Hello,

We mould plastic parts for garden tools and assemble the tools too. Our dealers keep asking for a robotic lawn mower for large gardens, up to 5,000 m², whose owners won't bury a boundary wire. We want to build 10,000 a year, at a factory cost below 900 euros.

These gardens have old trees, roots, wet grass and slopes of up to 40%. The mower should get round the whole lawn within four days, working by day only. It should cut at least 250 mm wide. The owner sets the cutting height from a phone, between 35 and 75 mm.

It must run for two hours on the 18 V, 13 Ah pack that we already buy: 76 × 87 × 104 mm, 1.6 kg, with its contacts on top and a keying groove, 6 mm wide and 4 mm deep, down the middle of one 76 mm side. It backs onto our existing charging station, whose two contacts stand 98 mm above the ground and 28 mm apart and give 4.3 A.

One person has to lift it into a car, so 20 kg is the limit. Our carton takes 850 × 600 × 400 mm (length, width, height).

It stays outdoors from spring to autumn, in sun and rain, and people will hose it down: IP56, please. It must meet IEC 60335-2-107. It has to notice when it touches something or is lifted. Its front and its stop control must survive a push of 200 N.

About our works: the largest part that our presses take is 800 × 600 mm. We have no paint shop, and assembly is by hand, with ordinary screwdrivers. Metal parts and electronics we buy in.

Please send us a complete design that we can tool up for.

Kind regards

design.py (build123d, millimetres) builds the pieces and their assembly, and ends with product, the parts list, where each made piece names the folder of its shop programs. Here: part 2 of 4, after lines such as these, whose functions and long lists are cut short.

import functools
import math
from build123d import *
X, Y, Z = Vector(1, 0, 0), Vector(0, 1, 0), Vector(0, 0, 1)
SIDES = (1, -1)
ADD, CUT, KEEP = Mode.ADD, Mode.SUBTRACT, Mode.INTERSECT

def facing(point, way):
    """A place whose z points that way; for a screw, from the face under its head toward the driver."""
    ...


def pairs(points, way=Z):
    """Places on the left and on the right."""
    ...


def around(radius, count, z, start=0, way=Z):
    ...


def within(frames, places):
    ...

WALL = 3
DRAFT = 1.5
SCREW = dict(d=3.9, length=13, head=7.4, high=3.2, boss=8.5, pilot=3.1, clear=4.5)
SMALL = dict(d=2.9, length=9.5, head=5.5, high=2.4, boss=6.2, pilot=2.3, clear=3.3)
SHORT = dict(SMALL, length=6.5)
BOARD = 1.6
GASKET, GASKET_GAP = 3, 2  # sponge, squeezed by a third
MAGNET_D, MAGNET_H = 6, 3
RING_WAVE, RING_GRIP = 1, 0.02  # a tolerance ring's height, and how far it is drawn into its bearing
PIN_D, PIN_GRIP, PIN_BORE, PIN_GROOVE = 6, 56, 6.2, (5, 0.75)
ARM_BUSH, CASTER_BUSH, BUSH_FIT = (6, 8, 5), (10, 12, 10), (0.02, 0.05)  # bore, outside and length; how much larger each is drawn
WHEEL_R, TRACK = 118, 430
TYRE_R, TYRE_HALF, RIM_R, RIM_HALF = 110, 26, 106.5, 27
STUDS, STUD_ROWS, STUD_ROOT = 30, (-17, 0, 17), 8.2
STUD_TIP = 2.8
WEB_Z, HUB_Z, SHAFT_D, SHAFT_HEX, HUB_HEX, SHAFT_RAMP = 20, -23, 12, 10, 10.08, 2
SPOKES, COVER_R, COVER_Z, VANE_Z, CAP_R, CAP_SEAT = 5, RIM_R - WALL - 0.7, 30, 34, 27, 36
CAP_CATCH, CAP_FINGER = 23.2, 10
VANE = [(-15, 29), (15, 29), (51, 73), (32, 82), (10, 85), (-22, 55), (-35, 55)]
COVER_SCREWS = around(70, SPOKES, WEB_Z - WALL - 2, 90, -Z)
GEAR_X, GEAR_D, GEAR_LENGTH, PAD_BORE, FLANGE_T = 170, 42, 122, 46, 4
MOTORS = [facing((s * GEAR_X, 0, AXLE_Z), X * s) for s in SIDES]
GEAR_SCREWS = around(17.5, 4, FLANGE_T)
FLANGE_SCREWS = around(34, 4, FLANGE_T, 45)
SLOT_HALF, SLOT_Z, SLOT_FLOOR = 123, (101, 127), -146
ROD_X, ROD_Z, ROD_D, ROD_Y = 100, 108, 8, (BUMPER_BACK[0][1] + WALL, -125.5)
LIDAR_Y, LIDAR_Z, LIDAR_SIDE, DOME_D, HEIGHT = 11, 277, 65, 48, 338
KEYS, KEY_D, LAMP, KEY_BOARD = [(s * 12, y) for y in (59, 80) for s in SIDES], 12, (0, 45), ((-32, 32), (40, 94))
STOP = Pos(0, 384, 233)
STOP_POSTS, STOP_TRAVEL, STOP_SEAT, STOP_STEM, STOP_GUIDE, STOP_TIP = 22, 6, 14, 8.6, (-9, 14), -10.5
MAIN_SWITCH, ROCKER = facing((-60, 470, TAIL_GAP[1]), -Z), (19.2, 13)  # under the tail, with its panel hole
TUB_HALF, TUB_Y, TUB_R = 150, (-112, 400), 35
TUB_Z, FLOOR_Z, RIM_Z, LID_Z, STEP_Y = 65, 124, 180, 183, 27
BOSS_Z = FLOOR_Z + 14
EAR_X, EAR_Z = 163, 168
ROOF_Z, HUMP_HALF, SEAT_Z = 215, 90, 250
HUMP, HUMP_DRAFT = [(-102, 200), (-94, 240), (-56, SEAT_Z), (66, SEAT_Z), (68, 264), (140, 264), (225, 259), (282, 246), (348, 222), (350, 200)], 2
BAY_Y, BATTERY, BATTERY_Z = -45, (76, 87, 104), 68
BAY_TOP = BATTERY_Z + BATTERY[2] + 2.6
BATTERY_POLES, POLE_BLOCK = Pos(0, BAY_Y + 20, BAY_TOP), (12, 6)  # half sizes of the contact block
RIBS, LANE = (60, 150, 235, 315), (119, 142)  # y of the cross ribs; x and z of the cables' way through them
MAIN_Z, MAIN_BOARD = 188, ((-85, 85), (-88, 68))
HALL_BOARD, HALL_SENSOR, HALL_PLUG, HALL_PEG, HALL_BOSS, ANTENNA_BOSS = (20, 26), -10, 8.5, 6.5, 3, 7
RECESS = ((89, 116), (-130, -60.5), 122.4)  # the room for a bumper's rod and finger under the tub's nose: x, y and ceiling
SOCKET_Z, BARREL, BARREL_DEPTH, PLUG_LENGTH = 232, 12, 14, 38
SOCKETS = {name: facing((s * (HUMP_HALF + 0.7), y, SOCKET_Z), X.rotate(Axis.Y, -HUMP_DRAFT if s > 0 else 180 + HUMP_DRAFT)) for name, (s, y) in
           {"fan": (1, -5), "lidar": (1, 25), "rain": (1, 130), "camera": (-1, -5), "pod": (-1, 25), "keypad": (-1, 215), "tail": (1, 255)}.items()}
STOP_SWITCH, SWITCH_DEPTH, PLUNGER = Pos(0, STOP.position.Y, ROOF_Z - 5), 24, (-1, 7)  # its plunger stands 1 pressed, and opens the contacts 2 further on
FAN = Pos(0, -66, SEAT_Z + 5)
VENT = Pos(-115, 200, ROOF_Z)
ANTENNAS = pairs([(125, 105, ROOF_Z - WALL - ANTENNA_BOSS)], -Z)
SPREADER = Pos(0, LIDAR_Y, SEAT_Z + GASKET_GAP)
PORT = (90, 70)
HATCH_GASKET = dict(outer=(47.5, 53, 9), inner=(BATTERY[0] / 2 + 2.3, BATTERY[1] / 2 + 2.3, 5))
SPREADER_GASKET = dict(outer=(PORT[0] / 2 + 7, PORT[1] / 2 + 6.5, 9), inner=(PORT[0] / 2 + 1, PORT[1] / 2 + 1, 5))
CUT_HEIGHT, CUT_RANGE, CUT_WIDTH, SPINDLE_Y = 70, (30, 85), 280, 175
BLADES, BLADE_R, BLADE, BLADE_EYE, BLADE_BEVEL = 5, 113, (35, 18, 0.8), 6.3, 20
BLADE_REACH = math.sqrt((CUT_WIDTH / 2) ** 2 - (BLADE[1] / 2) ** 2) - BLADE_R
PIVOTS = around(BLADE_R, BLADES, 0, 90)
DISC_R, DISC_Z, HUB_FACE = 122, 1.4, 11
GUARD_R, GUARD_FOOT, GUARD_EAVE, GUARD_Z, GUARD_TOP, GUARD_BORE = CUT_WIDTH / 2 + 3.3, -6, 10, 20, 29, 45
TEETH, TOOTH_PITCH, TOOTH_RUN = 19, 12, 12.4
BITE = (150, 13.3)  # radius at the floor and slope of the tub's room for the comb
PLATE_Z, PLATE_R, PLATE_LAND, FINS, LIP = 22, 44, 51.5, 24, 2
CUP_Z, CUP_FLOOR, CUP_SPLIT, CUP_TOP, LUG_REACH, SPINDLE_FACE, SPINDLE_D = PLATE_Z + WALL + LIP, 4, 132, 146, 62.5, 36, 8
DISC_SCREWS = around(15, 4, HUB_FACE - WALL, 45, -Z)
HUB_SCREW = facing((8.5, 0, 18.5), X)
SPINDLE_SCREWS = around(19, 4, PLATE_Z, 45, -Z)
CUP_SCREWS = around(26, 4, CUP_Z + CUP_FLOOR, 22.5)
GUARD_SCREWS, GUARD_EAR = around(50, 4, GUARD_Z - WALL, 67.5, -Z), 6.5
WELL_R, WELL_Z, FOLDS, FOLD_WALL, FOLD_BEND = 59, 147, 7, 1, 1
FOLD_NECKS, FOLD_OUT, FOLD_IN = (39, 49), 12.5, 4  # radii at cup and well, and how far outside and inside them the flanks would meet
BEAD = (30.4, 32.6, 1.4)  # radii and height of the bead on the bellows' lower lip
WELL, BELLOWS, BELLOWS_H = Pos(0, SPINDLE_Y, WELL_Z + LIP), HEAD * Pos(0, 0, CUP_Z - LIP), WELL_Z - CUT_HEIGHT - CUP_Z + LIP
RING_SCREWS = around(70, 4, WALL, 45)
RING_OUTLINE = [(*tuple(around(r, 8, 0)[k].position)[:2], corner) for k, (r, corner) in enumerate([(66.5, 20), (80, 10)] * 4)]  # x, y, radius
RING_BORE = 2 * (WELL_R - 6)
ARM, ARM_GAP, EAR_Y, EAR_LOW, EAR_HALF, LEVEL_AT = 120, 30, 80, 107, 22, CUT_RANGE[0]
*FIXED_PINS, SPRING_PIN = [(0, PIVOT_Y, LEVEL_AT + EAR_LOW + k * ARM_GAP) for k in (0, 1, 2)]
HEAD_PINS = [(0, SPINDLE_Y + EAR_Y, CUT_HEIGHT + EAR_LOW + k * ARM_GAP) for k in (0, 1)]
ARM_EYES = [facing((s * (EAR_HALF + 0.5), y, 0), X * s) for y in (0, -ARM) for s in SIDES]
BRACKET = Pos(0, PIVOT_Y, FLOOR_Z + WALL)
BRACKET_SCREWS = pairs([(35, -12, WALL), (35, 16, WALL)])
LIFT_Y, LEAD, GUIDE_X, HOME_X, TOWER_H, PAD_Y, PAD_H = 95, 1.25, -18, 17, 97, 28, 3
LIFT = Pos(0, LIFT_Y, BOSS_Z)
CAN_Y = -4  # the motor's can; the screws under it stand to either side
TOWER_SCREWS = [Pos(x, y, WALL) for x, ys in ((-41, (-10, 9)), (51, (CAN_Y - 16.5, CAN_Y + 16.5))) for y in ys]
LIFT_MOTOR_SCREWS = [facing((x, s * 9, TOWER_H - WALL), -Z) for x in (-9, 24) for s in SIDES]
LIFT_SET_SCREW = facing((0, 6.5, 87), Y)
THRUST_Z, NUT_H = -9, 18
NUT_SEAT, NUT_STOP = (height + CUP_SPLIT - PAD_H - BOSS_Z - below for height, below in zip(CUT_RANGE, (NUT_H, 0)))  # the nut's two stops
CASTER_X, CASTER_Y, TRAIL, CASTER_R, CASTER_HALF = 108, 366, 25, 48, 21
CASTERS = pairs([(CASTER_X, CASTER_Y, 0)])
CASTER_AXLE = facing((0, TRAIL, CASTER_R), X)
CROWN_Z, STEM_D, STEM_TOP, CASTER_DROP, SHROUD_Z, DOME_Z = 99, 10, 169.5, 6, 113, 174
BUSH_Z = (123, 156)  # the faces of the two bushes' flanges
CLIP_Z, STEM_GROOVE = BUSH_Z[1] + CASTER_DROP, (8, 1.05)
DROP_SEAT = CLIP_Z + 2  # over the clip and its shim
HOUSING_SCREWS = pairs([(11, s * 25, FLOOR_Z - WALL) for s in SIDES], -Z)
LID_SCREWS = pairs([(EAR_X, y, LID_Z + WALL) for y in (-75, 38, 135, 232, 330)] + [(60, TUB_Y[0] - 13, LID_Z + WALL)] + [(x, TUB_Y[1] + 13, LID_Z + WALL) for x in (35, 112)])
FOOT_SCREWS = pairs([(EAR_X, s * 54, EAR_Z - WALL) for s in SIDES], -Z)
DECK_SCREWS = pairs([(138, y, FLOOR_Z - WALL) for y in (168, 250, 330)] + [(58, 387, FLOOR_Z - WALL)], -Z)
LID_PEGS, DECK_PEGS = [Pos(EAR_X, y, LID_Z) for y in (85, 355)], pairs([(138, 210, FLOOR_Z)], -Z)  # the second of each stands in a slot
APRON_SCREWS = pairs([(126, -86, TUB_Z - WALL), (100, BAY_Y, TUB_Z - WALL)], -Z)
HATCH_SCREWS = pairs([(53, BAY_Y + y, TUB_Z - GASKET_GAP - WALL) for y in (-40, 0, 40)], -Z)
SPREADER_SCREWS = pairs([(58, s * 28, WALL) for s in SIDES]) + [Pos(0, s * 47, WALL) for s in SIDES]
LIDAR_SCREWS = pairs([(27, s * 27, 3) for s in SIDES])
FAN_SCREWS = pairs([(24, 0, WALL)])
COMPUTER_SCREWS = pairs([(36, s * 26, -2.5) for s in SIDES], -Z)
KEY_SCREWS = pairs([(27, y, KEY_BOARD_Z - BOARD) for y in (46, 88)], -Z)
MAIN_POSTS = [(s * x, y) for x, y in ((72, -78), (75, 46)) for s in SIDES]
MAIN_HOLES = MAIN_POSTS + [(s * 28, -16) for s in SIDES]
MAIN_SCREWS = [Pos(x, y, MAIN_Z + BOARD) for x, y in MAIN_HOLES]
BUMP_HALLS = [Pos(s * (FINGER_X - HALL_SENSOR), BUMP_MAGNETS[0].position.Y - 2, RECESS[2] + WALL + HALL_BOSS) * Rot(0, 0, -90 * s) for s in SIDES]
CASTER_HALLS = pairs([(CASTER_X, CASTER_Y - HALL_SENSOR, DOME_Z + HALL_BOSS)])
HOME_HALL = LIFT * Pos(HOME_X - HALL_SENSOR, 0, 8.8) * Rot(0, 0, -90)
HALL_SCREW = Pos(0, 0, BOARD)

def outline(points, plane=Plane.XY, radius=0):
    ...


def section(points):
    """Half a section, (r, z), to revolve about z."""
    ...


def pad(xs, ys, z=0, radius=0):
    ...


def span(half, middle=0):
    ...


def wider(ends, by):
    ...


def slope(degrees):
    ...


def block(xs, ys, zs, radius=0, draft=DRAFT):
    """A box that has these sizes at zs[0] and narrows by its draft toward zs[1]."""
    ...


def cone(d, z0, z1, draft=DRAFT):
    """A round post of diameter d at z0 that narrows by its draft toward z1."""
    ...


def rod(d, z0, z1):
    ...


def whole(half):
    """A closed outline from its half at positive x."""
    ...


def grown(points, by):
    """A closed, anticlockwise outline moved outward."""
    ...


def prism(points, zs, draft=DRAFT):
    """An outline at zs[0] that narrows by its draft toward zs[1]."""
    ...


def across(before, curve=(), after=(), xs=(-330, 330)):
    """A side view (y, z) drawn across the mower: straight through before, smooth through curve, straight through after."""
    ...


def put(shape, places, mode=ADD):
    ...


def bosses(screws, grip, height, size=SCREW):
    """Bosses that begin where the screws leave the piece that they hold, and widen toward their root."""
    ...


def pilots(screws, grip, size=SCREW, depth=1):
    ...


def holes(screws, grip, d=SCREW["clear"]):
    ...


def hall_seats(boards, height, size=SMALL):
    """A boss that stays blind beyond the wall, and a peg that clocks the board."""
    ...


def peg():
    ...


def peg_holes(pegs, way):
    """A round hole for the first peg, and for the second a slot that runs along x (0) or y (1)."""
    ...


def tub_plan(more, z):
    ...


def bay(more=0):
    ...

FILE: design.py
@functools.cache
def tub_body(inset=0):
    """The tub as a solid, less all that is open from below: the disc's room, battery bay, well, caster domes, recesses and pedestals."""
    with BuildPart() as body:
        add(block(span(TUB_HALF - inset), wider(TUB_Y, -inset), (RIM_Z, TUB_Z + inset), TUB_R - inset))
        add(block(span(200), (STEP_Y - inset, 450), (FLOOR_Z + inset, 50), 0, -DRAFT), mode=CUT)
        add(Pos(0, SPINDLE_Y) * cone(2 * (BITE[0] + inset * 0.8), FLOOR_Z + inset, 50, -BITE[1]) & block(span(100), (0, 60), (200, 0), 0, 0), mode=CUT)
        add(bay(inset), mode=CUT)
        add(Pos(0, SPINDLE_Y) * cone(2 * (WELL_R + inset), WELL_Z, 100, -5), mode=CUT)
        put(cone(35.4 + 2 * inset, DOME_Z - WALL + inset, 100, -1), CASTERS, CUT)
        put(cone(12 + 2 * inset, MAIN_Z - 9 - WALL + inset, 50, -1), [Pos(*post) for post in MAIN_POSTS], CUT)
        add([block(wider(sorted(s * x for x in RECESS[0]), inset), wider(RECESS[1], inset), (RECESS[2] + inset, 50), 0, -1) for s in SIDES], mode=CUT)
    return body.part


def ears(screws, z0, z1):
    """Lugs from the rim out to these screws."""
    for place in screws:
        x, y, z = place.position
        turn = (0 if x > 0 else 180) if abs(x) == EAR_X else (90 if y > 0 else -90)
        yield Solid.extrude(Pos(x, y, z0) * Rot(0, 0, turn) * pad((-11, 5.5), span(5.5), 0, 3), Z * (z1 - z0))


def make_tub():
    on_floor, in_floor = within([LIFT], TOWER_SCREWS), within([BRACKET], BRACKET_SCREWS)
    from_below = DECK_SCREWS + within(CASTERS, HOUSING_SCREWS) + APRON_SCREWS
    ring_screws, flange_screws = within([WELL], RING_SCREWS), within(MOTORS, FLANGE_SCREWS)
    reach = GEAR_X - TUB_HALF + 3.5
    with BuildPart() as tub:
        add(tub_body())
        extrude(tub_plan(7, RIM_Z), -WALL)
        add(tub_body(WALL), mode=CUT)
        add(Pos(0, SPINDLE_Y) * rod(2 * WELL_R, WELL_Z + 1, FLOOR_Z), mode=CUT)
        # Rim: a groove for the seal between two lips, and bosses outside it
        for outer, inner in ((7, 5), (-0.5, -WALL)):
            extrude(tub_plan(outer, RIM_Z) - tub_plan(inner, RIM_Z), LID_Z - RIM_Z)
        add(list(ears(LID_SCREWS + FOOT_SCREWS + LID_PEGS, RIM_Z - WALL, RIM_Z)))
        put(peg(), LID_PEGS + [place * Pos(0, 0, 0.5) for place in DECK_PEGS])
        for place in LID_SCREWS + FOOT_SCREWS:
            add(Pos(place.position.X, place.position.Y) * (rod(SCREW["boss"], RIM_Z, LID_Z) + cone(SCREW["boss"], RIM_Z - 1, EAR_Z, 1)))
        pilots(LID_SCREWS + FOOT_SCREWS, WALL, depth=2.5)
        # Pads for the drive motors
        put(cone(PAD_BORE + 7.5, 0, -reach, -0.6), MOTORS)
        add(bosses(flange_screws, FLANGE_T, reach))
        put(cone(PAD_BORE, 1, -reach - 4, 0.6), MOTORS, CUT)
        pilots(flange_screws, FLANGE_T, depth=11)
        # Blind bosses: nothing that is screwed on opens the sealed room
        add(bosses(on_floor, WALL, BOSS_Z - FLOOR_Z - 1) + bosses(ring_screws, WALL, WELL_Z + LIP - FLOOR_Z - 1))
        put(cone(SCREW["boss"] + 0.5, -WALL - 2, -WALL - 12.5, 1), in_floor)
        pilots(on_floor + in_floor, WALL)
        pilots(ring_screws, WALL, depth=14)
        put(cone(SCREW["boss"] + 0.5, -WALL - 1, -WALL - 13, 1), from_below)
        pilots(from_below, WALL)
        put(cone(SCREW["boss"] + 0.5, -WALL - GASKET_GAP - 1, -WALL - 13, 1), HATCH_SCREWS)
        pilots(HATCH_SCREWS, WALL + GASKET_GAP)
        # The main board stands on six bosses, and on ribs beside its large plugs
        add(bosses(MAIN_SCREWS[:4], BOARD, 10, SMALL) + bosses(MAIN_SCREWS[4:], BOARD, 12, SMALL))
        pilots(MAIN_SCREWS, BOARD, SMALL, 0.6)
        add([block(span(1.1, x + s * apart), span(half, y), (MAIN_Z, foot), 0, -0.6) for x, apart, y, half, foot in ((-21, 17, -84, 3, BAY_TOP + 1), (0, 25, 48, 6, FLOOR_Z + 1)) for s in SIDES])
        # Seats of the Hall boards
        hall_seats(BUMP_HALLS, HALL_BOSS, SHORT)
        hall_seats(CASTER_HALLS, HALL_BOSS)
        hall_seats([HOME_HALL], HOME_HALL.position.Z - FLOOR_Z - WALL)
        # Ribs stiffen the floor; the cables lie in their notches
        ribs = [block(sorted((s * 64, s * 160)), span(1.2, y), (FLOOR_Z + 1, WELL_Z), 0, 0.6) for y in RIBS for s in SIDES]
        ribs += [block(span(1.2, s * 80), (RIBS[0], 410), (FLOOR_Z + 1, WELL_Z - 1), 0, 0.6) for s in SIDES]
        ribs += [block(sorted((s * 57, s * 160)), span(1.2, BAY_Y + y), (TUB_Z + 1, 92), 0, 0.6) for y in (15, 40) for s in SIDES]
        lanes = [block(span(7, s * LANE[0]), (0, 340), (LANE[1] - 2, WELL_Z + 1), 0, -5) for s in SIDES]
        add(tub_body(WALL / 2).intersect(Compound([rib - lanes for rib in ribs])).solids())
        # Seats of the lead screw's bearing and of the guide pin
        add(LIFT * cone(26.5, THRUST_Z + 6, -12, -1))
        add([LIFT * rod(19 + 2 * RING_WAVE, THRUST_Z + 6, THRUST_Z), LIFT * rod(14, 0, THRUST_Z - 2), LIFT * cone(19 + 2 * RING_WAVE, THRUST_Z + 5.4, THRUST_Z + 7, -40)], mode=CUT)
        add(LIFT * Pos(GUIDE_X, 0) * cone(11, NUT_SEAT, -12, -1))
        add(LIFT * Pos(GUIDE_X, 0) * (rod(PIN_D - 0.05, NUT_SEAT, -8) + cone(PIN_D - 0.2, NUT_SEAT - 0.8, NUT_SEAT + 1, -40)), mode=CUT)
        # The contact block's window, and a rib that keys the battery
        add(BATTERY_POLES * block(*(span(half + 0.1) for half in POLE_BLOCK), (-1, WALL + 1), 0, 0), mode=CUT)
        add(block(span(1.8), span(3, BAY_Y - BATTERY[1] / 2 - 0.3), (BAY_TOP + 1, 110), 0, 0.6))
    return tub.part


def make_lid_seal():
    with BuildPart() as seal:  # squeezed by 29 %
        extrude(tub_plan(4.75, 0) - tub_plan(-0.25, 0), 4.2)
    return seal.part


@functools.cache
def lid_body(inset=0):
    hump = grown([(HUMP[0][0], 190), (HUMP[-1][0], 190), *HUMP[::-1]], -inset)
    with BuildPart() as body:
        add(across(hump))
        add(block(span(HUMP_HALF + 2 - inset), span(400), (195, 300), 0, HUMP_DRAFT), mode=KEEP)
        add(block(span(TUB_HALF - inset), wider(TUB_Y, -inset), (LID_Z - inset, ROOF_Z - inset), TUB_R - inset, 3))
        add(STOP_SWITCH * block(span(14 + inset), (-14 - inset, 30), (-inset, 10), 4 + inset, -5), mode=CUT)  # the stop switch's seat drains to the rear
    return body.part


def socket_pin(socket, reach=1):
    return facing(socket.position, X * math.copysign(1, socket.position.X)) * rod(BARREL + 0.4, -WALL - 1, reach)


def make_lid():
    spreader_screws, antenna_screws, fan_screws = within([SPREADER], SPREADER_SCREWS), within(ANTENNAS, [HALL_SCREW]), within([FAN], FAN_SCREWS)
    with BuildPart() as lid:
        add(lid_body())
        extrude(tub_plan(7, LID_Z), WALL)
        add(list(ears(LID_SCREWS + LID_PEGS, LID_Z, LID_Z + WALL)))
        add(lid_body(WALL), mode=CUT)
        holes(LID_SCREWS, WALL)
        peg_holes(LID_PEGS, 1)
        extrude(pad(span(PORT[0] / 2), span(PORT[1] / 2, LIDAR_Y), SEAT_Z + 1, 5), -6, mode=CUT)
        put(cone(SCREW["boss"] + 0.5, -WALL, -WALL - 13, 1), spreader_screws)
        pilots(spreader_screws, WALL)
        add(bosses(antenna_screws, BOARD, ANTENNA_BOSS + 1, SMALL) + bosses(fan_screws, WALL, 9, SMALL))
        pilots(antenna_screws, BOARD, SMALL, 0.6)
        pilots(fan_screws, WALL, SMALL, 0.6)
        add([socket_pin(place) for place in SOCKETS.values()], mode=CUT)
        holes([STOP_SWITCH], WALL, BARREL + 0.2)
        add(VENT * rod(8, 1, -WALL - 1), mode=CUT)
    return lid.part


def make_hatch():
    top = TUB_Z - GASKET_GAP
    with BuildPart() as hatch:
        extrude(pad(span(60), span(55, BAY_Y), top, 8), -WALL)
        put(rod(SCREW["boss"], -1, -WALL - GASKET_GAP), HATCH_SCREWS)
        holes(HATCH_SCREWS, WALL + GASKET_GAP)
        # Ribs carry the battery, and a wall centres the hatch in the bay
        add(block(span(BATTERY[0] / 2 + 2.2), span(BATTERY[1] / 2 + 2.2, BAY_Y), (top, BATTERY_Z), 5))
        add(block(span(BATTERY[0] / 2), span(BATTERY[1] / 2, BAY_Y), (top, BATTERY_Z + 1), 3, -DRAFT), mode=CUT)
        add([block(span(BATTERY[0] / 2 + 1), span(1, BAY_Y + y), (top, BATTERY_Z)) for y in (-28, 0, 28)])
    return hatch.part


def gasket(outer, inner):
    with BuildPart() as sheet:
        for (length, width, corner), mode in ((outer, ADD), (inner, CUT)):
            extrude(pad(span(length), span(width), 0, corner), GASKET, mode=mode)
    return sheet.part


def make_hatch_gasket():
    return gasket(**HATCH_GASKET)


def make_spreader_gasket():
    return gasket(**SPREADER_GASKET)


LIDAR_SEAT = LIDAR_Z - SPREADER.position.Z


def spreader_casting():
    with BuildPart() as casting:
        add(block(span(64), span(53), (0, WALL), 8, 1))
        # The lidar stands on the five middle fins, on heat-conducting paste
        add([block(span(1.5, x), span(39 if abs(x) > 20 else 34), (WALL - 0.5, 17 if abs(x) > 20 else LIDAR_SEAT), 1.2, 1.5) for x in range(-45, 46, 9)])
        put(cone(5.8, -3, WALL - 3.5 - LIDAR_SEAT, -1.2), [Pos(0, 0, LIDAR_SEAT) * place for place in LIDAR_SCREWS])
        put(cone(7, -3.5, -14, 2), COMPUTER_SCREWS)
        put(cone(SCREW["clear"] + 0.4, 0.5, -WALL - 0.5, 3), SPREADER_SCREWS, CUT)
    return casting.part


def make_heat_spreader():
    with BuildPart() as spreader:
        add(spreader_casting())
        put(rod(3, 0, -10), [Pos(0, 0, LIDAR_SEAT) * place for place in LIDAR_SCREWS], CUT)
        put(rod(3, 0, -9.5), COMPUTER_SCREWS, CUT)
    return spreader.part


# ---- Drive wheels
def hexagon(flats):
    return [(flats / math.sqrt(3) * math.cos(math.radians(60 * k)), flats / math.sqrt(3) * math.sin(math.radians(60 * k))) for k in range(6)]


def make_motor_flange():
    """Carries a gearmotor; it enters the tub's pad, with an O-ring in its face and the shaft seal in its nose."""
    with BuildPart() as flange:
        add(block(span(31), span(31), (0, FLANGE_T), 7))
        add(cone(27, FLANGE_T - 1, 12, 1))
        revolve(section([(GEAR_D / 2 + 0.2, 0), (PAD_BORE / 2 - 0.15, 0), (PAD_BORE / 2 - 0.15, -2.4), (PAD_BORE / 2 - 0.6, -3), (GEAR_D / 2 + 0.3, -3)]), Axis.Z)
        revolve(section([(23.3, 0), (26.5, 0), (26.5, 1.5), (23.3, 1.5)]), Axis.Z, mode=CUT)
        revolve(section([(0, -1), (12.55, -1), (12.55, 2.2), (7, 2.2), (7, 5), (10.98, 5), (10.98, 11.5), (11.4, 12), (0, 12)]), Axis.Z, mode=CUT)
        holes(GEAR_SCREWS + FLANGE_SCREWS, FLANGE_T)
    return flange.part


def shaft_ramp():
    """The cone from a drive shaft's hexagon to its round: it opens the seal's lip, leads the wheel on and seats it."""
    return Solid.revolve(section([(0, HUB_Z), (SHAFT_D / 2, HUB_Z), (SHAFT_HEX / 2 - 0.4, HUB_Z + SHAFT_RAMP), (0, HUB_Z + SHAFT_RAMP)]), 360, Axis.Z)


def rim_moulding():
    """Its red edges show between tyre and covers."""
    inner = RIM_R - WALL
    with BuildPart() as rim:
        revolve(section([(0, WEB_Z), (inner - 0.15, WEB_Z), (inner, RIM_HALF), (RIM_R, RIM_HALF), (RIM_R + 0.4, 0), (RIM_R, -RIM_HALF),
                         (inner + 0.4, -RIM_HALF), (inner - 0.15, WEB_Z - WALL), (0, WEB_Z - WALL)]), Axis.Z)
        # Hub and ribs
        add(cone(17, HUB_Z, WEB_Z - 1, -0.6))
        rib = block((6, inner + 1.2), span(1.2), (WEB_Z - 1, -16), 0, 0.6)
        put(rib, [Rot(0, 0, 108 + 36 * k) for k in range(2 * SPOKES)])
        add(prism(hexagon(SHAFT_HEX - 1), (WEB_Z + 1, HUB_Z - 1), -0.5), mode=CUT)
        add(shaft_ramp(), mode=CUT)
        holes(COVER_SCREWS, WALL + 2)
    return rim.part


def make_rim():
    """The hexagon is broached straight, so that it bears over its whole length."""
    with BuildPart() as rim:
        add(rim_moulding())
        extrude(outline(hexagon(HUB_HEX), Plane.XY.offset(HUB_Z)), WEB_Z - HUB_Z, mode=CUT)
    return rim.part


def make_tyre():
    stud = Rot(0, 90, 0) * prism(hexagon(STUD_ROOT * math.sqrt(3)), (TYRE_R - 2, WHEEL_R), math.degrees(math.atan((STUD_ROOT - STUD_TIP) * 0.866 / 10)))
    with BuildPart() as tyre:
        revolve(section([(RIM_R, -RIM_HALF), (RIM_R + 0.4, 0), (RIM_R, RIM_HALF), (TYRE_R - 1, RIM_HALF), (TYRE_R, TYRE_HALF - 2), (TYRE_R, 2 - TYRE_HALF), (TYRE_R - 1, -RIM_HALF)]), Axis.Z)
        put(stud, [Rot(0, 0, 360 / STUDS * (k + (0 if z else 0.5)) - 90) * Pos(0, 0, z) for z in STUD_ROWS for k in range(STUDS)])
    return tyre.part


def make_wheel_cover():
    edge, wall = COVER_R, 2.2
    turns = [Rot(0, 0, 360 / SPOKES * k) for k in range(SPOKES)]
    with BuildPart() as cover:
        revolve(section([(CAP_SEAT / 2 + 0.1, COVER_Z), (92, COVER_Z), (92.6, VANE_Z + 0.4), (95, VANE_Z + 0.4), (edge, RIM_HALF - 0.5), (edge, RIM_HALF - 3), (edge - 1.4, RIM_HALF - 3),
                         (94.4, VANE_Z - 2.4), (94.1, COVER_Z - wall), (CAP_SEAT / 2 + 1.8, COVER_Z - wall), (CAP_SEAT / 2 + 1.6, CAP_CATCH), (CAP_SEAT / 2, CAP_CATCH)]), Axis.Z)
        put(prism(VANE, (COVER_Z - 0.1, VANE_Z), 20), turns)
        put(prism(grown(VANE, -2), (COVER_Z - wall - 0.1, VANE_Z - wall), 20), turns, CUT)
        add(bosses(COVER_SCREWS, WALL + 2, VANE_Z - WEB_Z - 1))
        pilots(COVER_SCREWS, WALL + 2, depth=3.5)
    return cover.part


def make_inner_cover():
    edge, face = RIM_R - WALL - 0.2, -RIM_HALF - 2
    with BuildPart() as cover:
        revolve(section([(17, face), (95, face), (edge, face + 3), (edge, face + 5), (94.6, face + 2), (17, face + 2)]), Axis.Z)
        depth = WEB_Z - WALL - 2 - face  # wells down to the rim's web
        put(cone(13, -2, depth - 1, -1), COVER_SCREWS)
        put(cone(9.2, 0, depth + 1, -1), COVER_SCREWS, CUT)
        holes(COVER_SCREWS, 2)
    return cover.part


def make_hub_cap():
    seat, tip = CAP_SEAT / 2 - 0.1, WEB_Z + 0.8
    with BuildPart() as cap:
        with BuildSketch(Plane.XY.offset(COVER_Z)):
            RegularPolygon(CAP_R, SPOKES, rotation=-90)
        extrude(amount=0.8)
        extrude(cap.faces().sort_by(Axis.Z)[-1], VANE_Z - COVER_Z - 0.8, taper=22)
        # A collar, slit to leave two fingers that snap in behind the cover's
        collar = [(seat - 1.3, COVER_Z), (seat, COVER_Z), (seat - 0.1, CAP_CATCH - 0.1)]
        revolve(section([*collar, (seat - 0.3, tip), (seat - 1.15, tip)]), Axis.Z)
        add(turned([*collar, (seat + 0.6, CAP_CATCH - 0.1), (seat + 0.6, CAP_CATCH - 0.5), (seat - 0.3, tip), (seat - 1.15, tip)]) & block(span(30), span(CAP_FINGER / 2), (COVER_Z, tip)))
        add([block(span(30), span(0.8, s * (CAP_FINGER / 2 + 0.6)), (COVER_Z, WEB_Z), 0, -DRAFT) for s in SIDES], mode=CUT)
        add(cone(2 * seat - 2.6, COVER_Z, VANE_Z - 2.2, 10), mode=CUT)
    return cap.part


# ---- Casters
def make_caster_half():
    """Two of these are welded together inside the tyre."""
    barrel = CASTER_R - 7
    with BuildPart() as half:
        revolve(section([(PIN_BORE / 2, 0), (5.8, 0), (6.1, CASTER_HALF - 2.5), (barrel - 2.7, CASTER_HALF - 2.5), (barrel - 2.4, 0), (barrel, 0), (barrel + 0.2, CASTER_HALF - 3),
                         (barrel + 2, CASTER_HALF - 3), (barrel + 2, CASTER_HALF - 1.8), (barrel + 1, CASTER_HALF - 0.8), (barrel - 3, CASTER_HALF), (7, CASTER_HALF), (6, CASTER_HALF + 2.2), (PIN_BORE / 2 + 0.3, CASTER_HALF + 2.2)]), Axis.Z)
        put(block((5, barrel - 1.5), span(0.9), (CASTER_HALF - 2, 2), 0, 0.6), around(0, 6, 0))
        # A tongue on one side and a step on the other centre the halves and are welded in shear
        revolve(Rot(0, 0, 2) * section([(barrel - 2.4, 0), (barrel - 1.2, 0), (barrel - 1.3, -1.2), (barrel - 2.3, -1.2)]), Axis.Z, 176)
        revolve(Rot(0, 0, 180) * section([(barrel - 3, 0), (barrel - 1.2, 0), (barrel - 1.3, 1.3), (barrel - 3, 1.3)]), Axis.Z, 180, mode=CUT)
    return half.part


def make_caster_tyre():
    barrel, half = CASTER_R - 7, CASTER_HALF - 3
    with BuildPart() as tyre:
        with BuildSketch(Plane.XZ):
            with BuildLine():
                Polyline((barrel + 2.2, half), (barrel + 0.2, half), (barrel, 0), (barrel + 0.2, -half), (barrel + 2.2, -half))
                ThreePointArc((barrel + 2.2, -half), (CASTER_R, 0), (barrel + 2.2, half))
            make_face()
        revolve(axis=Axis.Z)
        for s in SIDES:
            put(block((CASTER_R - 1.8, CASTER_R + 2), span(1), (s * 2, s * half), 0, -2), around(0, 24, 0), CUT)
    return tyre.part


def fork_body(inset=0):
    return block(span(PIN_GRIP / 2 - 0.3 - inset), (-14 + inset, TRAIL + 12 - inset), (CASTER_R - 10 - inset, CROWN_Z + 3.5 - inset), 0, 0.6)


def fork_moulding():
    with BuildPart() as fork:
        add(fork_body())
        add(block(span(PIN_GRIP / 2 - 3.8), span(80), (CASTER_R - 11, CROWN_Z), 0, 0.6), mode=CUT)
        add(across([(-20, CROWN_Z - 6), (TRAIL - 9, CASTER_R - 11), (-20, CASTER_R - 11)]), mode=CUT)
        add(across([(TRAIL + 13, CASTER_R + 4), (TRAIL - 6, CROWN_Z + 5), (60, CROWN_Z + 5)]), mode=CUT)
        add(cone(14.8, BUSH_Z[0], CROWN_Z + 1, -3))
        for s in SIDES:
            extrude(outline([(s * 6, CROWN_Z + 3), (s * 24, CROWN_Z + 3), (s * 6, SHROUD_Z - 1)], Plane.XZ), 1.2, both=True)
        add(cone(STEM_D - 0.5, BUSH_Z[0] + 1, CROWN_Z - 1, 1), mode=CUT)
        add(cone(STEM_D + 1, CROWN_Z - 0.1, CROWN_Z + 1.7, 30), mode=CUT)
        add(CASTER_AXLE * rod(PIN_D + 0.1, -40, 40), mode=CUT)
    return fork.part


def make_caster_fork():
    with BuildPart() as fork:
        add(fork_moulding())
        add(rod(STEM_D - 0.1, CROWN_Z - 1, BUSH_Z[0] + 1), mode=CUT)
    return fork.part


def housing_moulding():
    """Carries the two bushes; its shroud covers the fork's boss, also when that has dropped."""
    low, high, seat = BUSH_Z[0] + 1, BUSH_Z[1] - 1, CASTER_BUSH[1] / 2
    with BuildPart() as housing:
        revolve(section([(seat + 0.5, low), (9.5, low), (9.7, SHROUD_Z), (12.2, SHROUD_Z), (12.4, FLOOR_Z - WALL), (32, FLOOR_Z - WALL), (32, FLOOR_Z), (12.4, FLOOR_Z), (12.3, low + WALL), (9.6, low + WALL),
                         (9.2, high), (seat + 0.5, high), (seat - 0.3, high - 0.8), (seat - 0.6, low + 1.1)]), Axis.Z)
        put(block((8, 17.2), span(1.2), (FLOOR_Z, high - 4), 0, 0.6), around(0, 4, 0, 45))
        holes(HOUSING_SCREWS, WALL)
    return housing.part


def make_caster_housing():
    with BuildPart() as housing:
        add(housing_moulding())
        add(rod(CASTER_BUSH[1], *BUSH_Z), mode=CUT)
    return housing.part


STEM = [(0, CROWN_Z - 2.5), (6.6, CROWN_Z - 2.5), (7, CROWN_Z - 2.1), (7, CROWN_Z), (4.98, CROWN_Z), (4.98, STEM_TOP - 0.6), (4.4, STEM_TOP),
        (MAGNET_D / 2 + 0.05, STEM_TOP), (MAGNET_D / 2 + 0.05, STEM_TOP - MAGNET_H), (0, STEM_TOP - MAGNET_H)]


def make_caster_stem():
    with BuildPart() as stem:
        revolve(section(STEM), Axis.Z)
        add(Pos(0, 0, CLIP_Z) * washer(STEM_GROOVE[0], 2 * STEM_D, STEM_GROOVE[1]), mode=CUT)
    return stem.part


PIN = [(0, -PIN_GRIP / 2 - 2), (4.6, -PIN_GRIP / 2 - 2), (5, -PIN_GRIP / 2 - 1.6), (5, -PIN_GRIP / 2), (2.98, -PIN_GRIP / 2), (2.98, PIN_GRIP / 2 + 2.5), (2.5, PIN_GRIP / 2 + 3), (0, PIN_GRIP / 2 + 3)]


def make_pivot_pin():
    """The axle of a caster, and each of the four pivots of the cutting head."""
    with BuildPart() as pin:
        revolve(section(PIN), Axis.Z)
        add(Pos(0, 0, PIN_GRIP / 2) * washer(PIN_GROOVE[0], 2 * PIN_D, PIN_GROOVE[1]), mode=CUT)
    return pin.part


# ---- Cutting head
def cup_body(inset=0):
    floor = CUP_Z + inset * CUP_FLOOR / WALL
    return Solid.revolve(section([(0, floor), (35 - inset, floor), (36.3 - inset, CUP_SPLIT), (36.5 - inset if inset else 36.1, CUP_TOP + inset), (0, CUP_TOP + inset)]), 360, Axis.Z)


CUP_EYES = [facing((0, EAR_Y, EAR_LOW + k * ARM_GAP), X) for k in (0, 1)]


def cup_moulding():
    with BuildPart() as cup:
        add(cup_body())
        # Two ears reach over the well's rim to the arms; the lug in front rests on the lift's nut
        for s in SIDES:
            cheek = sorted((s * (EAR_HALF - 3.8), s * EAR_HALF))
            add([block(cheek, (24, EAR_Y + 7), (CUP_SPLIT, end), 0, 0.6) for end in (EAR_LOW + ARM_GAP + 6.5, CUP_SPLIT - 8)])
            add(block(cheek, span(7, EAR_Y), (CUP_SPLIT, EAR_LOW - 6.5), 0, 0.6))
        extrude(pad(span(EAR_HALF - 2), (26, EAR_Y - 12), CUP_SPLIT), WALL)
        extrude(pad(span(7), (-LUG_REACH, -30), CUP_SPLIT), WALL)
        add(block(span(1.4), (2 - LUG_REACH, -30), (CUP_SPLIT + 1, CUP_TOP - 1), 0, 1))
        add(cup_body(WALL), mode=CUT)
        add(block((-45, -25), span(4.5), (CUP_SPLIT + 1, CUP_TOP + 1), 0, -4), mode=CUT)  # the motor's cable leaves here
        # Its floor goes over the motor plate's tower, and has a groove for the bellows' bead
        add([cone(33.2, CUP_Z - 1, CUP_Z + CUP_FLOOR + 1, -1), *(Pos(place.position) * cone(10.8, CUP_Z - PLATE_Z - 1, 11, -1) for place in SPINDLE_SCREWS)], mode=CUT)
        revolve(section([(BEAD[0] - 0.2, CUP_Z), (BEAD[1] + 0.2, CUP_Z), (BEAD[1], CUP_Z + BEAD[2]), (BEAD[0], CUP_Z + BEAD[2])]), Axis.Z, mode=CUT)
        put(cone(4.4, -CUP_FLOOR - 0.5, 0.5, -1), CUP_SCREWS, CUT)
    return cup.part


def make_motor_cup():
    """Both ears are reamed in one pass."""
    with BuildPart() as cup:
        add(cup_moulding())
        put(rod(PIN_D, -30, 30), CUP_EYES, CUT)
    return cup.part


def plate_casting():
    """The motor stands on it, on heat-conducting paste, and its fins lie in the air that the disc draws in: 26 W, 3 of them from its brake, raise the motor by about 45 K."""
    top, seal = PLATE_Z + WALL, PLATE_Z + 1
    with BuildPart() as plate:
        add(cone(2 * PLATE_R, PLATE_Z, top, 2))
        put(block((23.6, PLATE_R - 1), span(1.1), (PLATE_Z + 0.5, PLATE_Z - 8), 0.9, 1.5), around(0, FINS, 0, 180 / FINS))
        add(block((PLATE_R - 2, PLATE_LAND), span(8.5), (PLATE_Z, top - 0.2), 1, 1))  # the land where the gate is broken off
        # Ears for the barrier
        put(block((-9, 0), span(4), (-WALL - PLATE_Z + GUARD_Z, -WALL - top + GUARD_Z + 0.2), 0, 2), GUARD_SCREWS)
        put(cone(10, GUARD_Z - WALL - PLATE_Z, -WALL, 2) + cone(10, GUARD_Z - WALL - PLATE_Z, -WALL - GUARD_EAR, 2), GUARD_SCREWS)
        # Bosses for the cup, which set the squeeze of the bellows' lip
        put(cone(8, -CUP_FLOOR - LIP - 1, -CUP_FLOOR, 2) + cone(8.4, -CUP_FLOOR - LIP - 1, -CUP_FLOOR - 11.2, 2), CUP_SCREWS)
        # Tower for the motor, with its register and the seat of the shaft seal
        add(cone(32.4, top - 1, SPINDLE_FACE, 1.5))
        put(cone(10, -1, PLATE_Z - SPINDLE_FACE, 1.5), SPINDLE_SCREWS)
        revolve(section([(0, PLATE_Z), (10.8, PLATE_Z), (10.5, seal), (8.5, seal), (7.98, seal + 0.6), (7.98, seal + 5), (5, seal + 5), (5.1, seal + 7.5), (12.3, seal + 7.5), (12.55, SPINDLE_FACE - 2.5),
                         (12.55, SPINDLE_FACE - 0.5), (13, SPINDLE_FACE), (0, SPINDLE_FACE)]), Axis.Z, mode=CUT)
        put(cone(4.2, 0.5, PLATE_Z - SPINDLE_FACE - 1, -2), SPINDLE_SCREWS, CUT)
    return plate.part


def make_motor_plate():
    with BuildPart() as plate:
        add(plate_casting())
        put(rod(4, 0, -CUP_FLOOR - 7.2), CUP_SCREWS, CUT)
        put(rod(4, 0, -WALL - GUARD_EAR - 1), GUARD_SCREWS, CUT)
    return plate.part


def tooth(x):
    """Its leading edge rises at 55 degrees from below the blades."""
    back = -math.sqrt(GUARD_R**2 - max(abs(x) - 1.7, 0) ** 2)
    ends = pad(span(1.7, x), (back - TOOTH_RUN, back), GUARD_EAVE + 0.2), pad(span(1.3, x), (back - 1.3, back - 0.3), GUARD_FOOT)
    return Solid.make_loft([end.outer_wire() for end in ends], ruled=True)

def make_guard():
    """The grass barrier round the disc; it rises and falls with it."""
    comb, eave = (TEETH - 1) / 2 * TOOTH_PITCH, GUARD_EAVE + 2.4
    with BuildPart() as guard:
        revolve(section([(GUARD_BORE, GUARD_Z), (120, GUARD_Z), (GUARD_R + 3.1, eave), (GUARD_R + 3.3, GUARD_EAVE), (GUARD_R + 2.9, GUARD_FOOT), (GUARD_R + 0.4, GUARD_FOOT), (GUARD_R, GUARD_EAVE + 0.2),
                         (119.6, GUARD_Z - WALL), (GUARD_BORE, GUARD_Z - WALL)]), Axis.Z)
        revolve(section([(60, GUARD_Z - 1), (62.4, GUARD_Z - 1), (62.2, GUARD_Z - WALL - 3), (60.2, GUARD_Z - WALL - 3)]), Axis.Z)  # labyrinth
        # The comb hangs from a visor
        add(block(span(comb - 0.5), (-200, 0), (GUARD_EAVE, GUARD_FOOT - 1), 0, -1), mode=CUT)
        visor = Pos(0, -TOOTH_RUN) * cone(2 * GUARD_R + 0.6, GUARD_EAVE, eave - 0.2, 3) - rod(2 * GUARD_R + 3, 0, GUARD_Z)
        add(visor & block(span(comb + 2.2), (-200, 0), (GUARD_EAVE - 1, GUARD_Z), 0, 1))
        add([tooth(k * TOOTH_PITCH - comb) for k in range(TEETH)])
        # Ribs stiffen it, and are the float's upper stop
        rib = Solid.make_loft([pad(ends, span(half), z).outer_wire() for ends, half, z in (((57, 119), 1.2, GUARD_Z - 1), ((58, 104), 0.9, GUARD_TOP))], ruled=True)
        put(rib, around(0, 8, 0, 22.5))
        holes(GUARD_SCREWS, WALL)
    return guard.part


def bellows_folds():
    """The middle of the wall, from lip to lip: flat flanks between round bends, which open easily."""
    (small, large), low, high, count = FOLD_NECKS, LIP + 1.5, BELLOWS_H - 1.5, 2 * FOLDS
    corners = [(small + (large - small) * k / count + (FOLD_OUT if k % 2 else -FOLD_IN), low + (high - low) * k / count) for k in range(1, count)]
    with BuildLine() as middle:
        FilletPolyline((small, LIP / 2), (small, low), *corners, (large, high), (large, BELLOWS_H + LIP / 2), radius=FOLD_BEND)
    return middle.wire()


def make_bellows():
    """Both lips are squeezed by a sixth against metal; the lower one has a bead that can't pull out of the nip."""
    top, squeeze, (bore, bead, high), folds = BELLOWS_H, 0.2, BEAD, bellows_folds()
    cup, well = FOLD_NECKS[0] + FOLD_WALL / 2, FOLD_NECKS[1] - FOLD_WALL / 2
    with BuildPart() as bellows:
        with BuildSketch(Plane.XZ):
            trace(folds, FOLD_WALL)
            Polygon((bore, -squeeze), (cup, -squeeze), (cup, LIP + squeeze), (bead, LIP + squeeze), (bead - 0.2, LIP + high), (bore + 0.2, LIP + high), (bore, LIP), align=None)
            Polygon((well, top - squeeze), (WELL_R + 5, top - squeeze), (WELL_R + 5, top + LIP + squeeze), (well, top + LIP + squeeze), align=None)
        revolve(axis=Axis.Z)
    return bellows.part


def make_clamp_ring():
    """Steel, so that it squeezes the bellows' lip between its screws too."""
    with BuildPart() as clamp:
        with BuildSketch() as plate:
            Polygon(*[corner[:2] for corner in RING_OUTLINE], align=None)
            for x, y, radius in RING_OUTLINE:
                fillet(plate.vertices().sort_by_distance((x, y, 0))[0], radius)
            Circle(RING_BORE / 2, mode=CUT)
        extrude(amount=WALL)
        holes(RING_SCREWS, WALL)
    return clamp.part


def make_disc():
    under, top = HUB_FACE - WALL, DISC_Z + WALL
    with BuildPart() as disc:
        revolve(section([(7.05, under), (60, under), (92, DISC_Z), (DISC_R - 1, DISC_Z), (DISC_R, 8), (DISC_R - 2.4, 8), (DISC_R - 3, top), (92.4, top), (60.4, HUB_FACE), (7.05, HUB_FACE)]), Axis.Z)
        put(cone(10, HUB_FACE, DISC_Z + 1, -2), PIVOTS)
        put(rod(5, 0, HUB_FACE), PIVOTS, CUT)
        holes(DISC_SCREWS, WALL)
    return disc.part


HUB = dict(flange=42, neck=18, pilot=14, low=HUB_FACE - WALL, floor=HUB_FACE, shoulder=HUB_FACE + 4.5, top=PLATE_Z - 0.5, hole=4.3)


def make_disc_hub():
    """The shaft's end stands on the floor of its bore, and the end screw clamps that floor."""
    flange, neck, pilot, hole, bore = (size / 2 for size in (HUB["flange"], HUB["neck"], HUB["pilot"], HUB["hole"], SPINDLE_D))
    with BuildPart() as hub:
        revolve(section([(hole, HUB["low"]), (pilot - 0.5, HUB["low"]), (pilot, HUB["low"] + 0.5), (pilot, HUB_FACE), (flange, HUB_FACE), (flange, HUB["shoulder"]), (neck, HUB["shoulder"]), (neck, HUB["top"]),
                         (bore + 0.5, HUB["top"]), (bore, HUB["top"] - 0.5), (bore, HUB["floor"] + 0.5), (bore - 0.1, HUB["floor"] + 0.5), (bore - 0.1, HUB["floor"]), (hole, HUB["floor"])]), Axis.Z)
        put(rod(4, 0, -9), DISC_SCREWS, CUT)
        add(HUB_SCREW * rod(4, 2, -6), mode=CUT)
    return hub.part


def make_blade():
    length, width, thick = BLADE
    with BuildPart() as blade:
        extrude(pad((BLADE_REACH - length, BLADE_REACH), span(width / 2), 0, 1), thick)
        add(rod(BLADE_EYE, -1, 2), mode=CUT)
        for s in SIDES:
            add(across([(s * width / 2, 0), (s * (width / 2 - 2 / slope(BLADE_BEVEL)), 2), (s * width, 2), (s * width, 0)]), mode=CUT)
    return blade.part


BLADE_SCREW = dict(head=9, high=3, shoulder=5.9, thread=4, relief=3.1, neck=1, length=7, key=3, socket=2)
BLADE_SCREW_HEAD = [(0, -BLADE_SCREW["high"]), (BLADE_SCREW["head"] / 2 - 0.8, -BLADE_SCREW["high"]), (BLADE_SCREW["head"] / 2, 0.8 - BLADE_SCREW["high"]), (BLADE_SCREW["head"] / 2, 0),
                    (BLADE_SCREW["shoulder"] / 2, 0), (BLADE_SCREW["shoulder"] / 2, DISC_Z)]


def make_blade_screw():
    s = BLADE_SCREW
    with BuildPart() as screw:
        relief = [(s["relief"] / 2, DISC_Z), (s["relief"] / 2, DISC_Z + s["neck"]), (s["thread"] / 2, DISC_Z + s["neck"])]
        revolve(section([*BLADE_SCREW_HEAD, *relief, (s["thread"] / 2, DISC_Z + s["length"]), (0, DISC_Z + s["length"])]), Axis.Z)
        extrude(outline(hexagon(s["key"]), Plane.XY.offset(-s["high"])), s["socket"], mode=CUT)
    return screw.part


def arm_moulding():
    with BuildPart() as arm:
        for s in SIDES:
            bar = sorted((s * (EAR_HALF + 0.6), s * (PIN_GRIP / 2 - 1.4)))
            add([block(bar, (-ARM, 0), (0, way * 4.5), 0, 1) for way in SIDES])
            put(rod(13, s * (EAR_HALF + 0.3), s * (PIN_GRIP / 2 - 0.2)), [facing((0, y, 0), X) for y in (0, -ARM)])
        # The web is notched for the spring, at both ends so that it fits either way round
        extrude(pad(span(EAR_HALF + 2), (14 - ARM, -14)) - [pad(span(7), span(40, y)) for y in (0, -ARM)], WALL / 2, both=True)
    return arm.part


def make_float_arm():
    """Its eyes are reamed for the bushes."""
    with BuildPart() as arm:
        add(arm_moulding())
        put(rod(ARM_BUSH[1], -1, 7), ARM_EYES, CUT)
    return arm.part


BRACKET_EYES = [facing((0, 0, z - BRACKET.position.Z), X) for x, y, z in (*FIXED_PINS, SPRING_PIN)]


def bracket_moulding():
    top = BRACKET_EYES[-1].position.Z + 6.5
    with BuildPart() as bracket:
        extrude(pad(span(42), (-19, 22), 0, 6), WALL)
        add(block(span(EAR_HALF + 0.1), span(8), (1, top), 0, 0.5))
        add(block(span(EAR_HALF - 4.3), (-20, 4.4), (WALL, top + 1), 0, -0.5), mode=CUT)
        add(block(span(EAR_HALF - 3.8), (0, 20), (top - 25, top + 1), 0, -0.5), mode=CUT)  # room for the stop switch
        for s in SIDES:
            add(block(span(1.6, s * 20), (6, 21), (1, 36), 0, 0.6) - across([(22, 2), (6, 37), (22, 37)]))
        holes(BRACKET_SCREWS, WALL)
    return bracket.part


def make_arm_bracket():
    """Both cheeks are reamed in one pass."""
    with BuildPart() as bracket:
        add(bracket_moulding())
        put(rod(PIN_D, -30, 30), BRACKET_EYES, CUT)
    return bracket.part


# ---- Lift
def tower_body(inset=0):
    return block((-34 + inset, 44 - inset), (-19 + inset, 17 + 10 * inset), (-inset, TOWER_H - inset), 4 - inset / 2, 1)


def make_lift_tower():
    with BuildPart() as lift:
        add(tower_body())
        extrude(pad((-47, 57), (CAN_Y - 22, CAN_Y + 22), 0, 4), WALL)
        add(tower_body(WALL), mode=CUT)
        add(Pos(GUIDE_X, 0) * cone(11, NUT_STOP, TOWER_H - 1, -1))
        add(Pos(GUIDE_X, 0) * (rod(PIN_D + 0.15, NUT_STOP, 92.8) + cone(PIN_D + 0.7, NUT_STOP - 1, 86, 1)), mode=CUT)
        add(rod(10, TOWER_H + 1, TOWER_H - 4), mode=CUT)
        holes(TOWER_SCREWS, WALL)
        holes(LIFT_MOTOR_SCREWS, WALL, 3.4)
    return lift.part


def nut_moulding(lip=(MAGNET_D / 2 + 0.05, 1.2)):
    """lip: inner radius and height of the collar round the magnet's mouth."""
    half, mouth = 11.5, -WALL - MAGNET_H
    with BuildPart() as nut:
        extrude(outline([(GUIDE_X - 6, -7.5), (HOME_X + 5, -7.5), (HOME_X + 5, 7.5), (half, 7.5), (half, PAD_Y + 7), (-half, PAD_Y + 7), (-half, 7.5), (GUIDE_X - 6, 7.5)], radius=3), -WALL)
        add([block(span(1.25, s * (half - 1.35)), (-7, PAD_Y + 4), (0, 8), 0, 0.6) for s in SIDES])  # they carry the motor's stall
        add(cone(13.4, -1, -NUT_H, 1))
        add(Pos(GUIDE_X, 0) * cone(11.5, -1, -NUT_H, 1))
        add(block((GUIDE_X + 4, -5), span(1.1), (-1, -17), 0, 0.6))
        add(Pos(HOME_X, 0) * cone(9.5, -1, mouth))
        add([Pos(GUIDE_X, 0) * cone(PIN_BORE, 1, -19, -0.7), cone(6, 1, -19, -0.8), Pos(0, PAD_Y) * rod(4, 1, -4)], mode=CUT)
        add(Pos(HOME_X, 0) * (rod(4, 1, -WALL) + rod(MAGNET_D + 0.1, -WALL, mouth)), mode=CUT)
        add(Pos(HOME_X, 0, mouth - lip[1]) * washer(2 * lip[0], 8.2, lip[1]))
    return nut.part


def tapped_nut(**lip):
    with BuildPart() as nut:
        add(nut_moulding(**lip))
        add(rod(8, 1, -19), mode=CUT)
    return nut.part


def make_lift_nut():
    """The collar is staked hot over the magnet, whose north pole faces down."""
    return tapped_nut(lip=(2.1, 0.73))


LEAD_SCREW = dict(d=8, journal=5.99, head=14, relief=6.2, thread=(THRUST_Z + 6, 77), neck=80, top=93, socket=82)


def make_lead_screw():
    s = LEAD_SCREW
    r, (start, end) = s["d"] / 2, s["thread"]
    with BuildPart() as screw:
        revolve(section([(0, THRUST_Z), (s["journal"] / 2 - 0.5, THRUST_Z), (s["journal"] / 2, THRUST_Z + 0.5), (s["journal"] / 2, start), (r - 0.5, start), (r, start + 0.5), (r, end), (s["relief"] / 2, end), (s["relief"] / 2, s["neck"]),
                         (s["head"] / 2, s["neck"]), (s["head"] / 2, s["top"]), (3.5, s["top"]), (3, s["top"] - 0.5), (3, s["socket"] + 1), (0, s["socket"] + 1)]), Axis.Z)
        add(LIFT_SET_SCREW * rod(3, 2, -5), mode=CUT)
    return screw.part


# ---- Small headed pieces
ROD = dict(flats=12, high=6, thread=5, length=WALL + 8)


def make_bumper_rod():
    """Screwed into the bumper with a nylon locking patch; its head is the forward stop."""
    shank = ROD_Y[0] - ROD_Y[1]
    with BuildPart() as guide:
        extrude(outline(hexagon(ROD["flats"])), ROD["high"])
        add([rod(ROD_D, 0, shank), rod(ROD["thread"], shank, shank - ROD["length"])])
    return guide.part


def stud(d, length):
    return [(0, d * 0.4), (d * 0.7, d * 0.4), (d, d * 0.15), (d, 0), (d / 2, 0), (d / 2, 0.5 - length), (d / 2 - 0.5, -length), (0, -length)]


CONTACT, RAIN_PIN = (5, 16), (3, 9)


def make_charging_contact():
    """Knurled in the skirt's wall and threaded beyond it."""
    with BuildPart() as contact:
        revolve(section(stud(*CONTACT)), Axis.Z)
    return contact.part


def make_rain_pin():
    """Knurled in the shell's wall; a crimped socket pushes on its end."""
    with BuildPart() as pin:
        revolve(section(stud(*RAIN_PIN)), Axis.Z)
    return pin.part


# ---- Boards
def make_main_board():
    with BuildPart() as board:
        extrude(pad(*MAIN_BOARD, 0, 3), BOARD)
        put(rod(3.2, -1, 3), [Pos(*hole) for hole in MAIN_HOLES], CUT)
    return board.part


def make_keypad_board():
    with BuildPart() as board:
        extrude(pad(*KEY_BOARD, 0, 2), BOARD)
        put(rod(3.2, -1, 3), [Pos(place.position.X, place.position.Y) for place in KEY_SCREWS], CUT)
    return board.part


def make_hall_board():
    with BuildPart() as board:
        extrude(pad(*(span(size / 2) for size in HALL_BOARD), 0, 2), BOARD)
        put(rod(3.2, -1, 3), [Pos(x, 0) for x in (0, HALL_PEG)], CUT)
    return board.part


def coil(outer, wire, length):
    with BuildPart() as spring:
        with BuildSketch():
            Circle(outer / 2)
            Circle(outer / 2 - wire, mode=CUT)
        extrude(amount=length)
    return spring.part


FLOAT_ENDS = Vector(HEAD_PINS[1]), Vector(SPRING_PIN)
FLOAT_WAY = (FLOAT_ENDS[1] - FLOAT_ENDS[0]).normalized()
DROP_SPRING = dict(outer=12, wire=0.5, length=DOME_Z - WALL - DROP_SEAT)
BUMPER_SPRING = dict(outer=11.4, wire=1.4, length=SLOT_FLOOR - ROD_Y[0])
STOP_SPRING = dict(outer=8.6, wire=0.6, length=STOP_SEAT)
FLOAT_SPRING = dict(outer=10, wire=1.2, length=(FLOAT_ENDS[1] - FLOAT_ENDS[0]).length - PIN_D)


def make_bumper_spring():
    return coil(**BUMPER_SPRING)


def make_stop_spring():
    return coil(**STOP_SPRING)


def make_drop_spring():
    return coil(**DROP_SPRING)


def make_float_spring():
    return coil(**FLOAT_SPRING)


# ---- Bought units and standard parts
def turned(points):
    with BuildPart() as part:
        revolve(section(points), Axis.Z)
    return part.part


def washer(bore, outside, thick):
    return turned([(bore / 2, 0), (outside / 2, 0), (outside / 2, thick), (bore / 2, thick)])


def tapping_screw(size):
    r, head, high, length = size["d"] / 2, size["head"] / 2, size["high"], size["length"]
    with BuildPart() as screw:
        revolve(section([(0, -length), (r / 5, -length), (r, r * 1.6 - length), (r, 0), (head, 0), (head, high * 0.55), (head * 0.66, high), (0, high)]), Axis.Z)
        put(block(span(head * 0.5), span(0.4), (high, high * 0.4), 0, 5), [Rot(0, 0, turn) for turn in (0, 90)], CUT)
    return screw.part


def machine_screw(d, length, head, high, key, button=False):
    with BuildPart() as screw:
        crown = [(head / 2, high * 0.15), (head * 0.45, high * 0.4), (head * 0.22, high)] if button else [(head / 2, high)]
        revolve(section([(0, -length), (d / 2, -length), (d / 2, 0), (head / 2, 0), *crown, (0, high)]), Axis.Z)
        extrude(outline(hexagon(key), Plane.XY.offset(high)), -high * 0.55, mode=CUT)
    return screw.part


def set_screw(d, length):
    with BuildPart() as screw:
        revolve(section([(0, -length), (d * 0.38, -length), (d / 2, d * 0.12 - length), (d / 2, 0), (0, 0)]), Axis.Z)
        extrude(outline(hexagon(d / 2)), -d / 2, mode=CUT)
    return screw.part


def lock_nut(d, flats, high):
    with BuildPart() as nut:
        extrude(outline(hexagon(flats)), high - 1.5)
        add(cone(flats - 0.5, high - 1.5, high, 20))
        add(rod(d, 0, high), mode=CUT)
    return nut.part


def thin_nut(d, flats, high):
    with BuildPart() as plain:
        extrude(outline(hexagon(flats)), high)
        add(rod(d, 0, high), mode=CUT)
    return plain.part


def bush(size, flange=0):
    """A polymer plain bearing, with a flange of this diameter and 1 thick."""
    (bore, outside), length = ((d + more) / 2 for d, more in zip(size, BUSH_FIT)), size[2]
    start = [(flange / 2, 0), (flange / 2, 1), (outside, 1)] if flange else [(outside, 0)]
    return turned([(bore, 0), *start, (outside, length - 0.5), (outside - 0.3, length), (bore, length)])


def chamfered(d, z0, z1, by=0.5):
    """A round shaft with a lead-in at z0."""
    return turned([(0, z0), (d / 2 - by, z0), (d / 2, z0 + math.copysign(by, z1 - z0)), (d / 2, z1), (0, z1)])


def e_clip(groove, outside, thick):
    with BuildPart() as clip:
        add(washer(groove, outside, thick))
        extrude(pad((0, outside), span(groove * 0.4)), thick, mode=CUT)
    return clip.part


def outer_ring(bore, rim, outside, width):
    """With its balls and seals."""
    a, b, c = bore / 2, rim / 2, outside / 2
    return turned([(b, 0), (c, 0), (c, width), (b, width), (b, width - 0.3), (a, width - 0.3), (a, 0.3), (b, 0.3)])


def insert(d, length):
    return turned([(d / 2, 0), (d / 2 + 0.5, 0), (d / 2 + 0.5, -length), (d / 2, -length)])


def o_ring(bore, cord):
    with BuildPart() as seal:
        Torus((bore + cord) / 2, cord / 2)
    return seal.part


def make_drive_motor():
    """Planetary gear, motor and Hall cap behind one another."""
    r = GEAR_D / 2
    with BuildPart() as motor:
        revolve(section([(SHAFT_D / 2 + 0.05, 2), (12.5, 2), (12.5, 0), (r, 0), (r, -58), (r - 1, -58), (r - 1, -60), (r, -60), (r, 12 - GEAR_LENGTH), (r - 2, 12 - GEAR_LENGTH), (r - 2, -GEAR_LENGTH),
                         (0, -GEAR_LENGTH), (0, -25), (SHAFT_D / 2 + 0.05, -25)]), Axis.Z)
        put(rod(4, -FLANGE_T, -FLANGE_T - 8), GEAR_SCREWS, CUT)
    return motor.part


def make_drive_shaft():
    """In the wheel's coordinates: round through the seal, then a hexagon with a thread in its end."""
    end, tip = WEB_Z, chamfered(SHAFT_D, WEB_Z, HUB_Z, 1.3)
    with BuildPart() as shaft:
        add(rod(SHAFT_D, GEAR_X - 25 - TRACK / 2, HUB_Z))
        add(shaft_ramp())
        add(prism(hexagon(SHAFT_HEX), (HUB_Z, end), 0) & tip)
        add(rod(6, end, end - 15), mode=CUT)
    return shaft.part


def make_spindle_motor():
    """Its spring brake sits on top, under the cable's outlet."""
    face, r = SPINDLE_FACE, SPINDLE_D / 2 + 0.05
    with BuildPart() as motor:
        revolve(section([(r, face - 2), (12.5, face - 2), (12.5, face), (28.5, face), (28.5, face + 96), (12, face + 96), (12, face + 106), (0, face + 106), (0, face + 50), (r, face + 50)]), Axis.Z)
        put(rod(4, PLATE_Z - face, PLATE_Z - face - 8), SPINDLE_SCREWS, CUT)
    return motor.part


def make_spindle_shaft():
    """Its flat runs out on a slope, to spare the seal's lip."""
    end, flat, round_ = HUB["floor"], SPINDLE_D / 2 - 0.5, chamfered(SPINDLE_D, HUB["floor"], SPINDLE_FACE + 50, 0.6)
    with BuildPart() as shaft:
        add(round_)
        extrude(section([(flat, end), (flat + 1, end), (flat + 1, HUB["top"] + 1.5), (flat, HUB["top"] - 0.5)]), 4, both=True, mode=CUT)
        add(rod(4, end, end + 9), mode=CUT)
    return shaft.part


def make_lift_motor():
    with BuildPart() as motor:
        extrude(pad((-15, 31), span(16), TOWER_H, 3), 22)
        add(facing((30, CAN_Y, TOWER_H + 12.5), X) * rod(23.6, 0, 44))
        add(rod(6.1, TOWER_H, TOWER_H + 15), mode=CUT)
        put(rod(3, -WALL, -WALL - 7), LIFT_MOTOR_SCREWS, CUT)
    return motor.part


def make_lift_shaft():
    round_ = chamfered(6, LEAD_SCREW["socket"] + 2, TOWER_H + 15)
    with BuildPart() as shaft:
        add(round_)
        extrude(pad(span(4), (2.5, 4), LEAD_SCREW["socket"]), 12, mode=CUT)
    return shaft.part


def make_battery():
    with BuildPart() as battery:
        extrude(pad(span(BATTERY[0] / 2), span(BATTERY[1] / 2), 0, 5), BATTERY[2])
        extrude(pad(span(3), span(4, -BATTERY[1] / 2)), BATTERY[2], mode=CUT)
        extrude(pad(span(POLE_BLOCK[0]), span(POLE_BLOCK[1], BATTERY_POLES.position.Y - BAY_Y), BATTERY[2], 1), 1)
    return battery.part


def make_contact_block():
    """Its sprung poles meet the battery's as the hatch closes."""
    long, wide = POLE_BLOCK
    with BuildPart() as poles:
        extrude(pad(span(long + 3), span(wide + 3), 0, 1), BATTERY_Z + BATTERY[2] + 1 - BAY_TOP)
        extrude(pad(span(long), span(wide)), 6.5)
        extrude(outline(whole([(long + 0.6, WALL), (long, WALL + 2.5)]), Plane.XZ), 3, both=True)
    return poles.part


def barrel(depth, face):
    """The threaded body of a panel part, with an O-ring's groove under its flange; face is its outline above that flange."""
    r = BARREL / 2
    return turned([(0, -depth), (r - 0.5, -depth), (r, 0.5 - depth), (r, 1.15), (r + 2, 1.15), (r + 2, 0), (r + 3, 0), (r + 3, 2.5), *face])


def make_socket():
    return barrel(BARREL_DEPTH, [(BARREL / 2, 2.5), (BARREL / 2, 10), (4.5, 10), (4.5, 3), (0, 3)])


def make_plug():
    """With its coupling ring."""
    return turned([(0, 3), (4.45, 3), (4.45, 10), (BARREL / 2, 10), (BARREL / 2, 3.5), (7, 3.5), (7, 15), (6, 15), (6, 28), (4.2, PLUG_LENGTH), (0, PLUG_LENGTH)])


PLUNGER_TOP = STOP.position.Z + STOP_TIP - STOP_SWITCH.position.Z


def make_stop_switch():
    return barrel(SWITCH_DEPTH, [(4.05, 2.5), (4.05, -4 - PLUNGER[1]), (0, -4 - PLUNGER[1])])


def make_main_switch():
    """A rocker under a rubber boot."""
    long, wide = (size / 2 - 0.1 for size in ROCKER)
    with BuildPart() as switch:
        extrude(pad(span(long + 2.5), span(wide + 2.5), 0, 2), 2)
        add(block(span(long - 1), span(wide - 1), (2, 6), 2, 15))
        extrude(pad(span(long), span(wide)), -16)
        extrude(outline(whole([(long, -WALL - 4), (long + 0.6, -WALL)]), Plane.XZ), 3, both=True)
        put(block(span(0.4), span(2.4), (-16, -22), 0, 0), pairs([(3.5, 0, 0)]))
    return switch.part
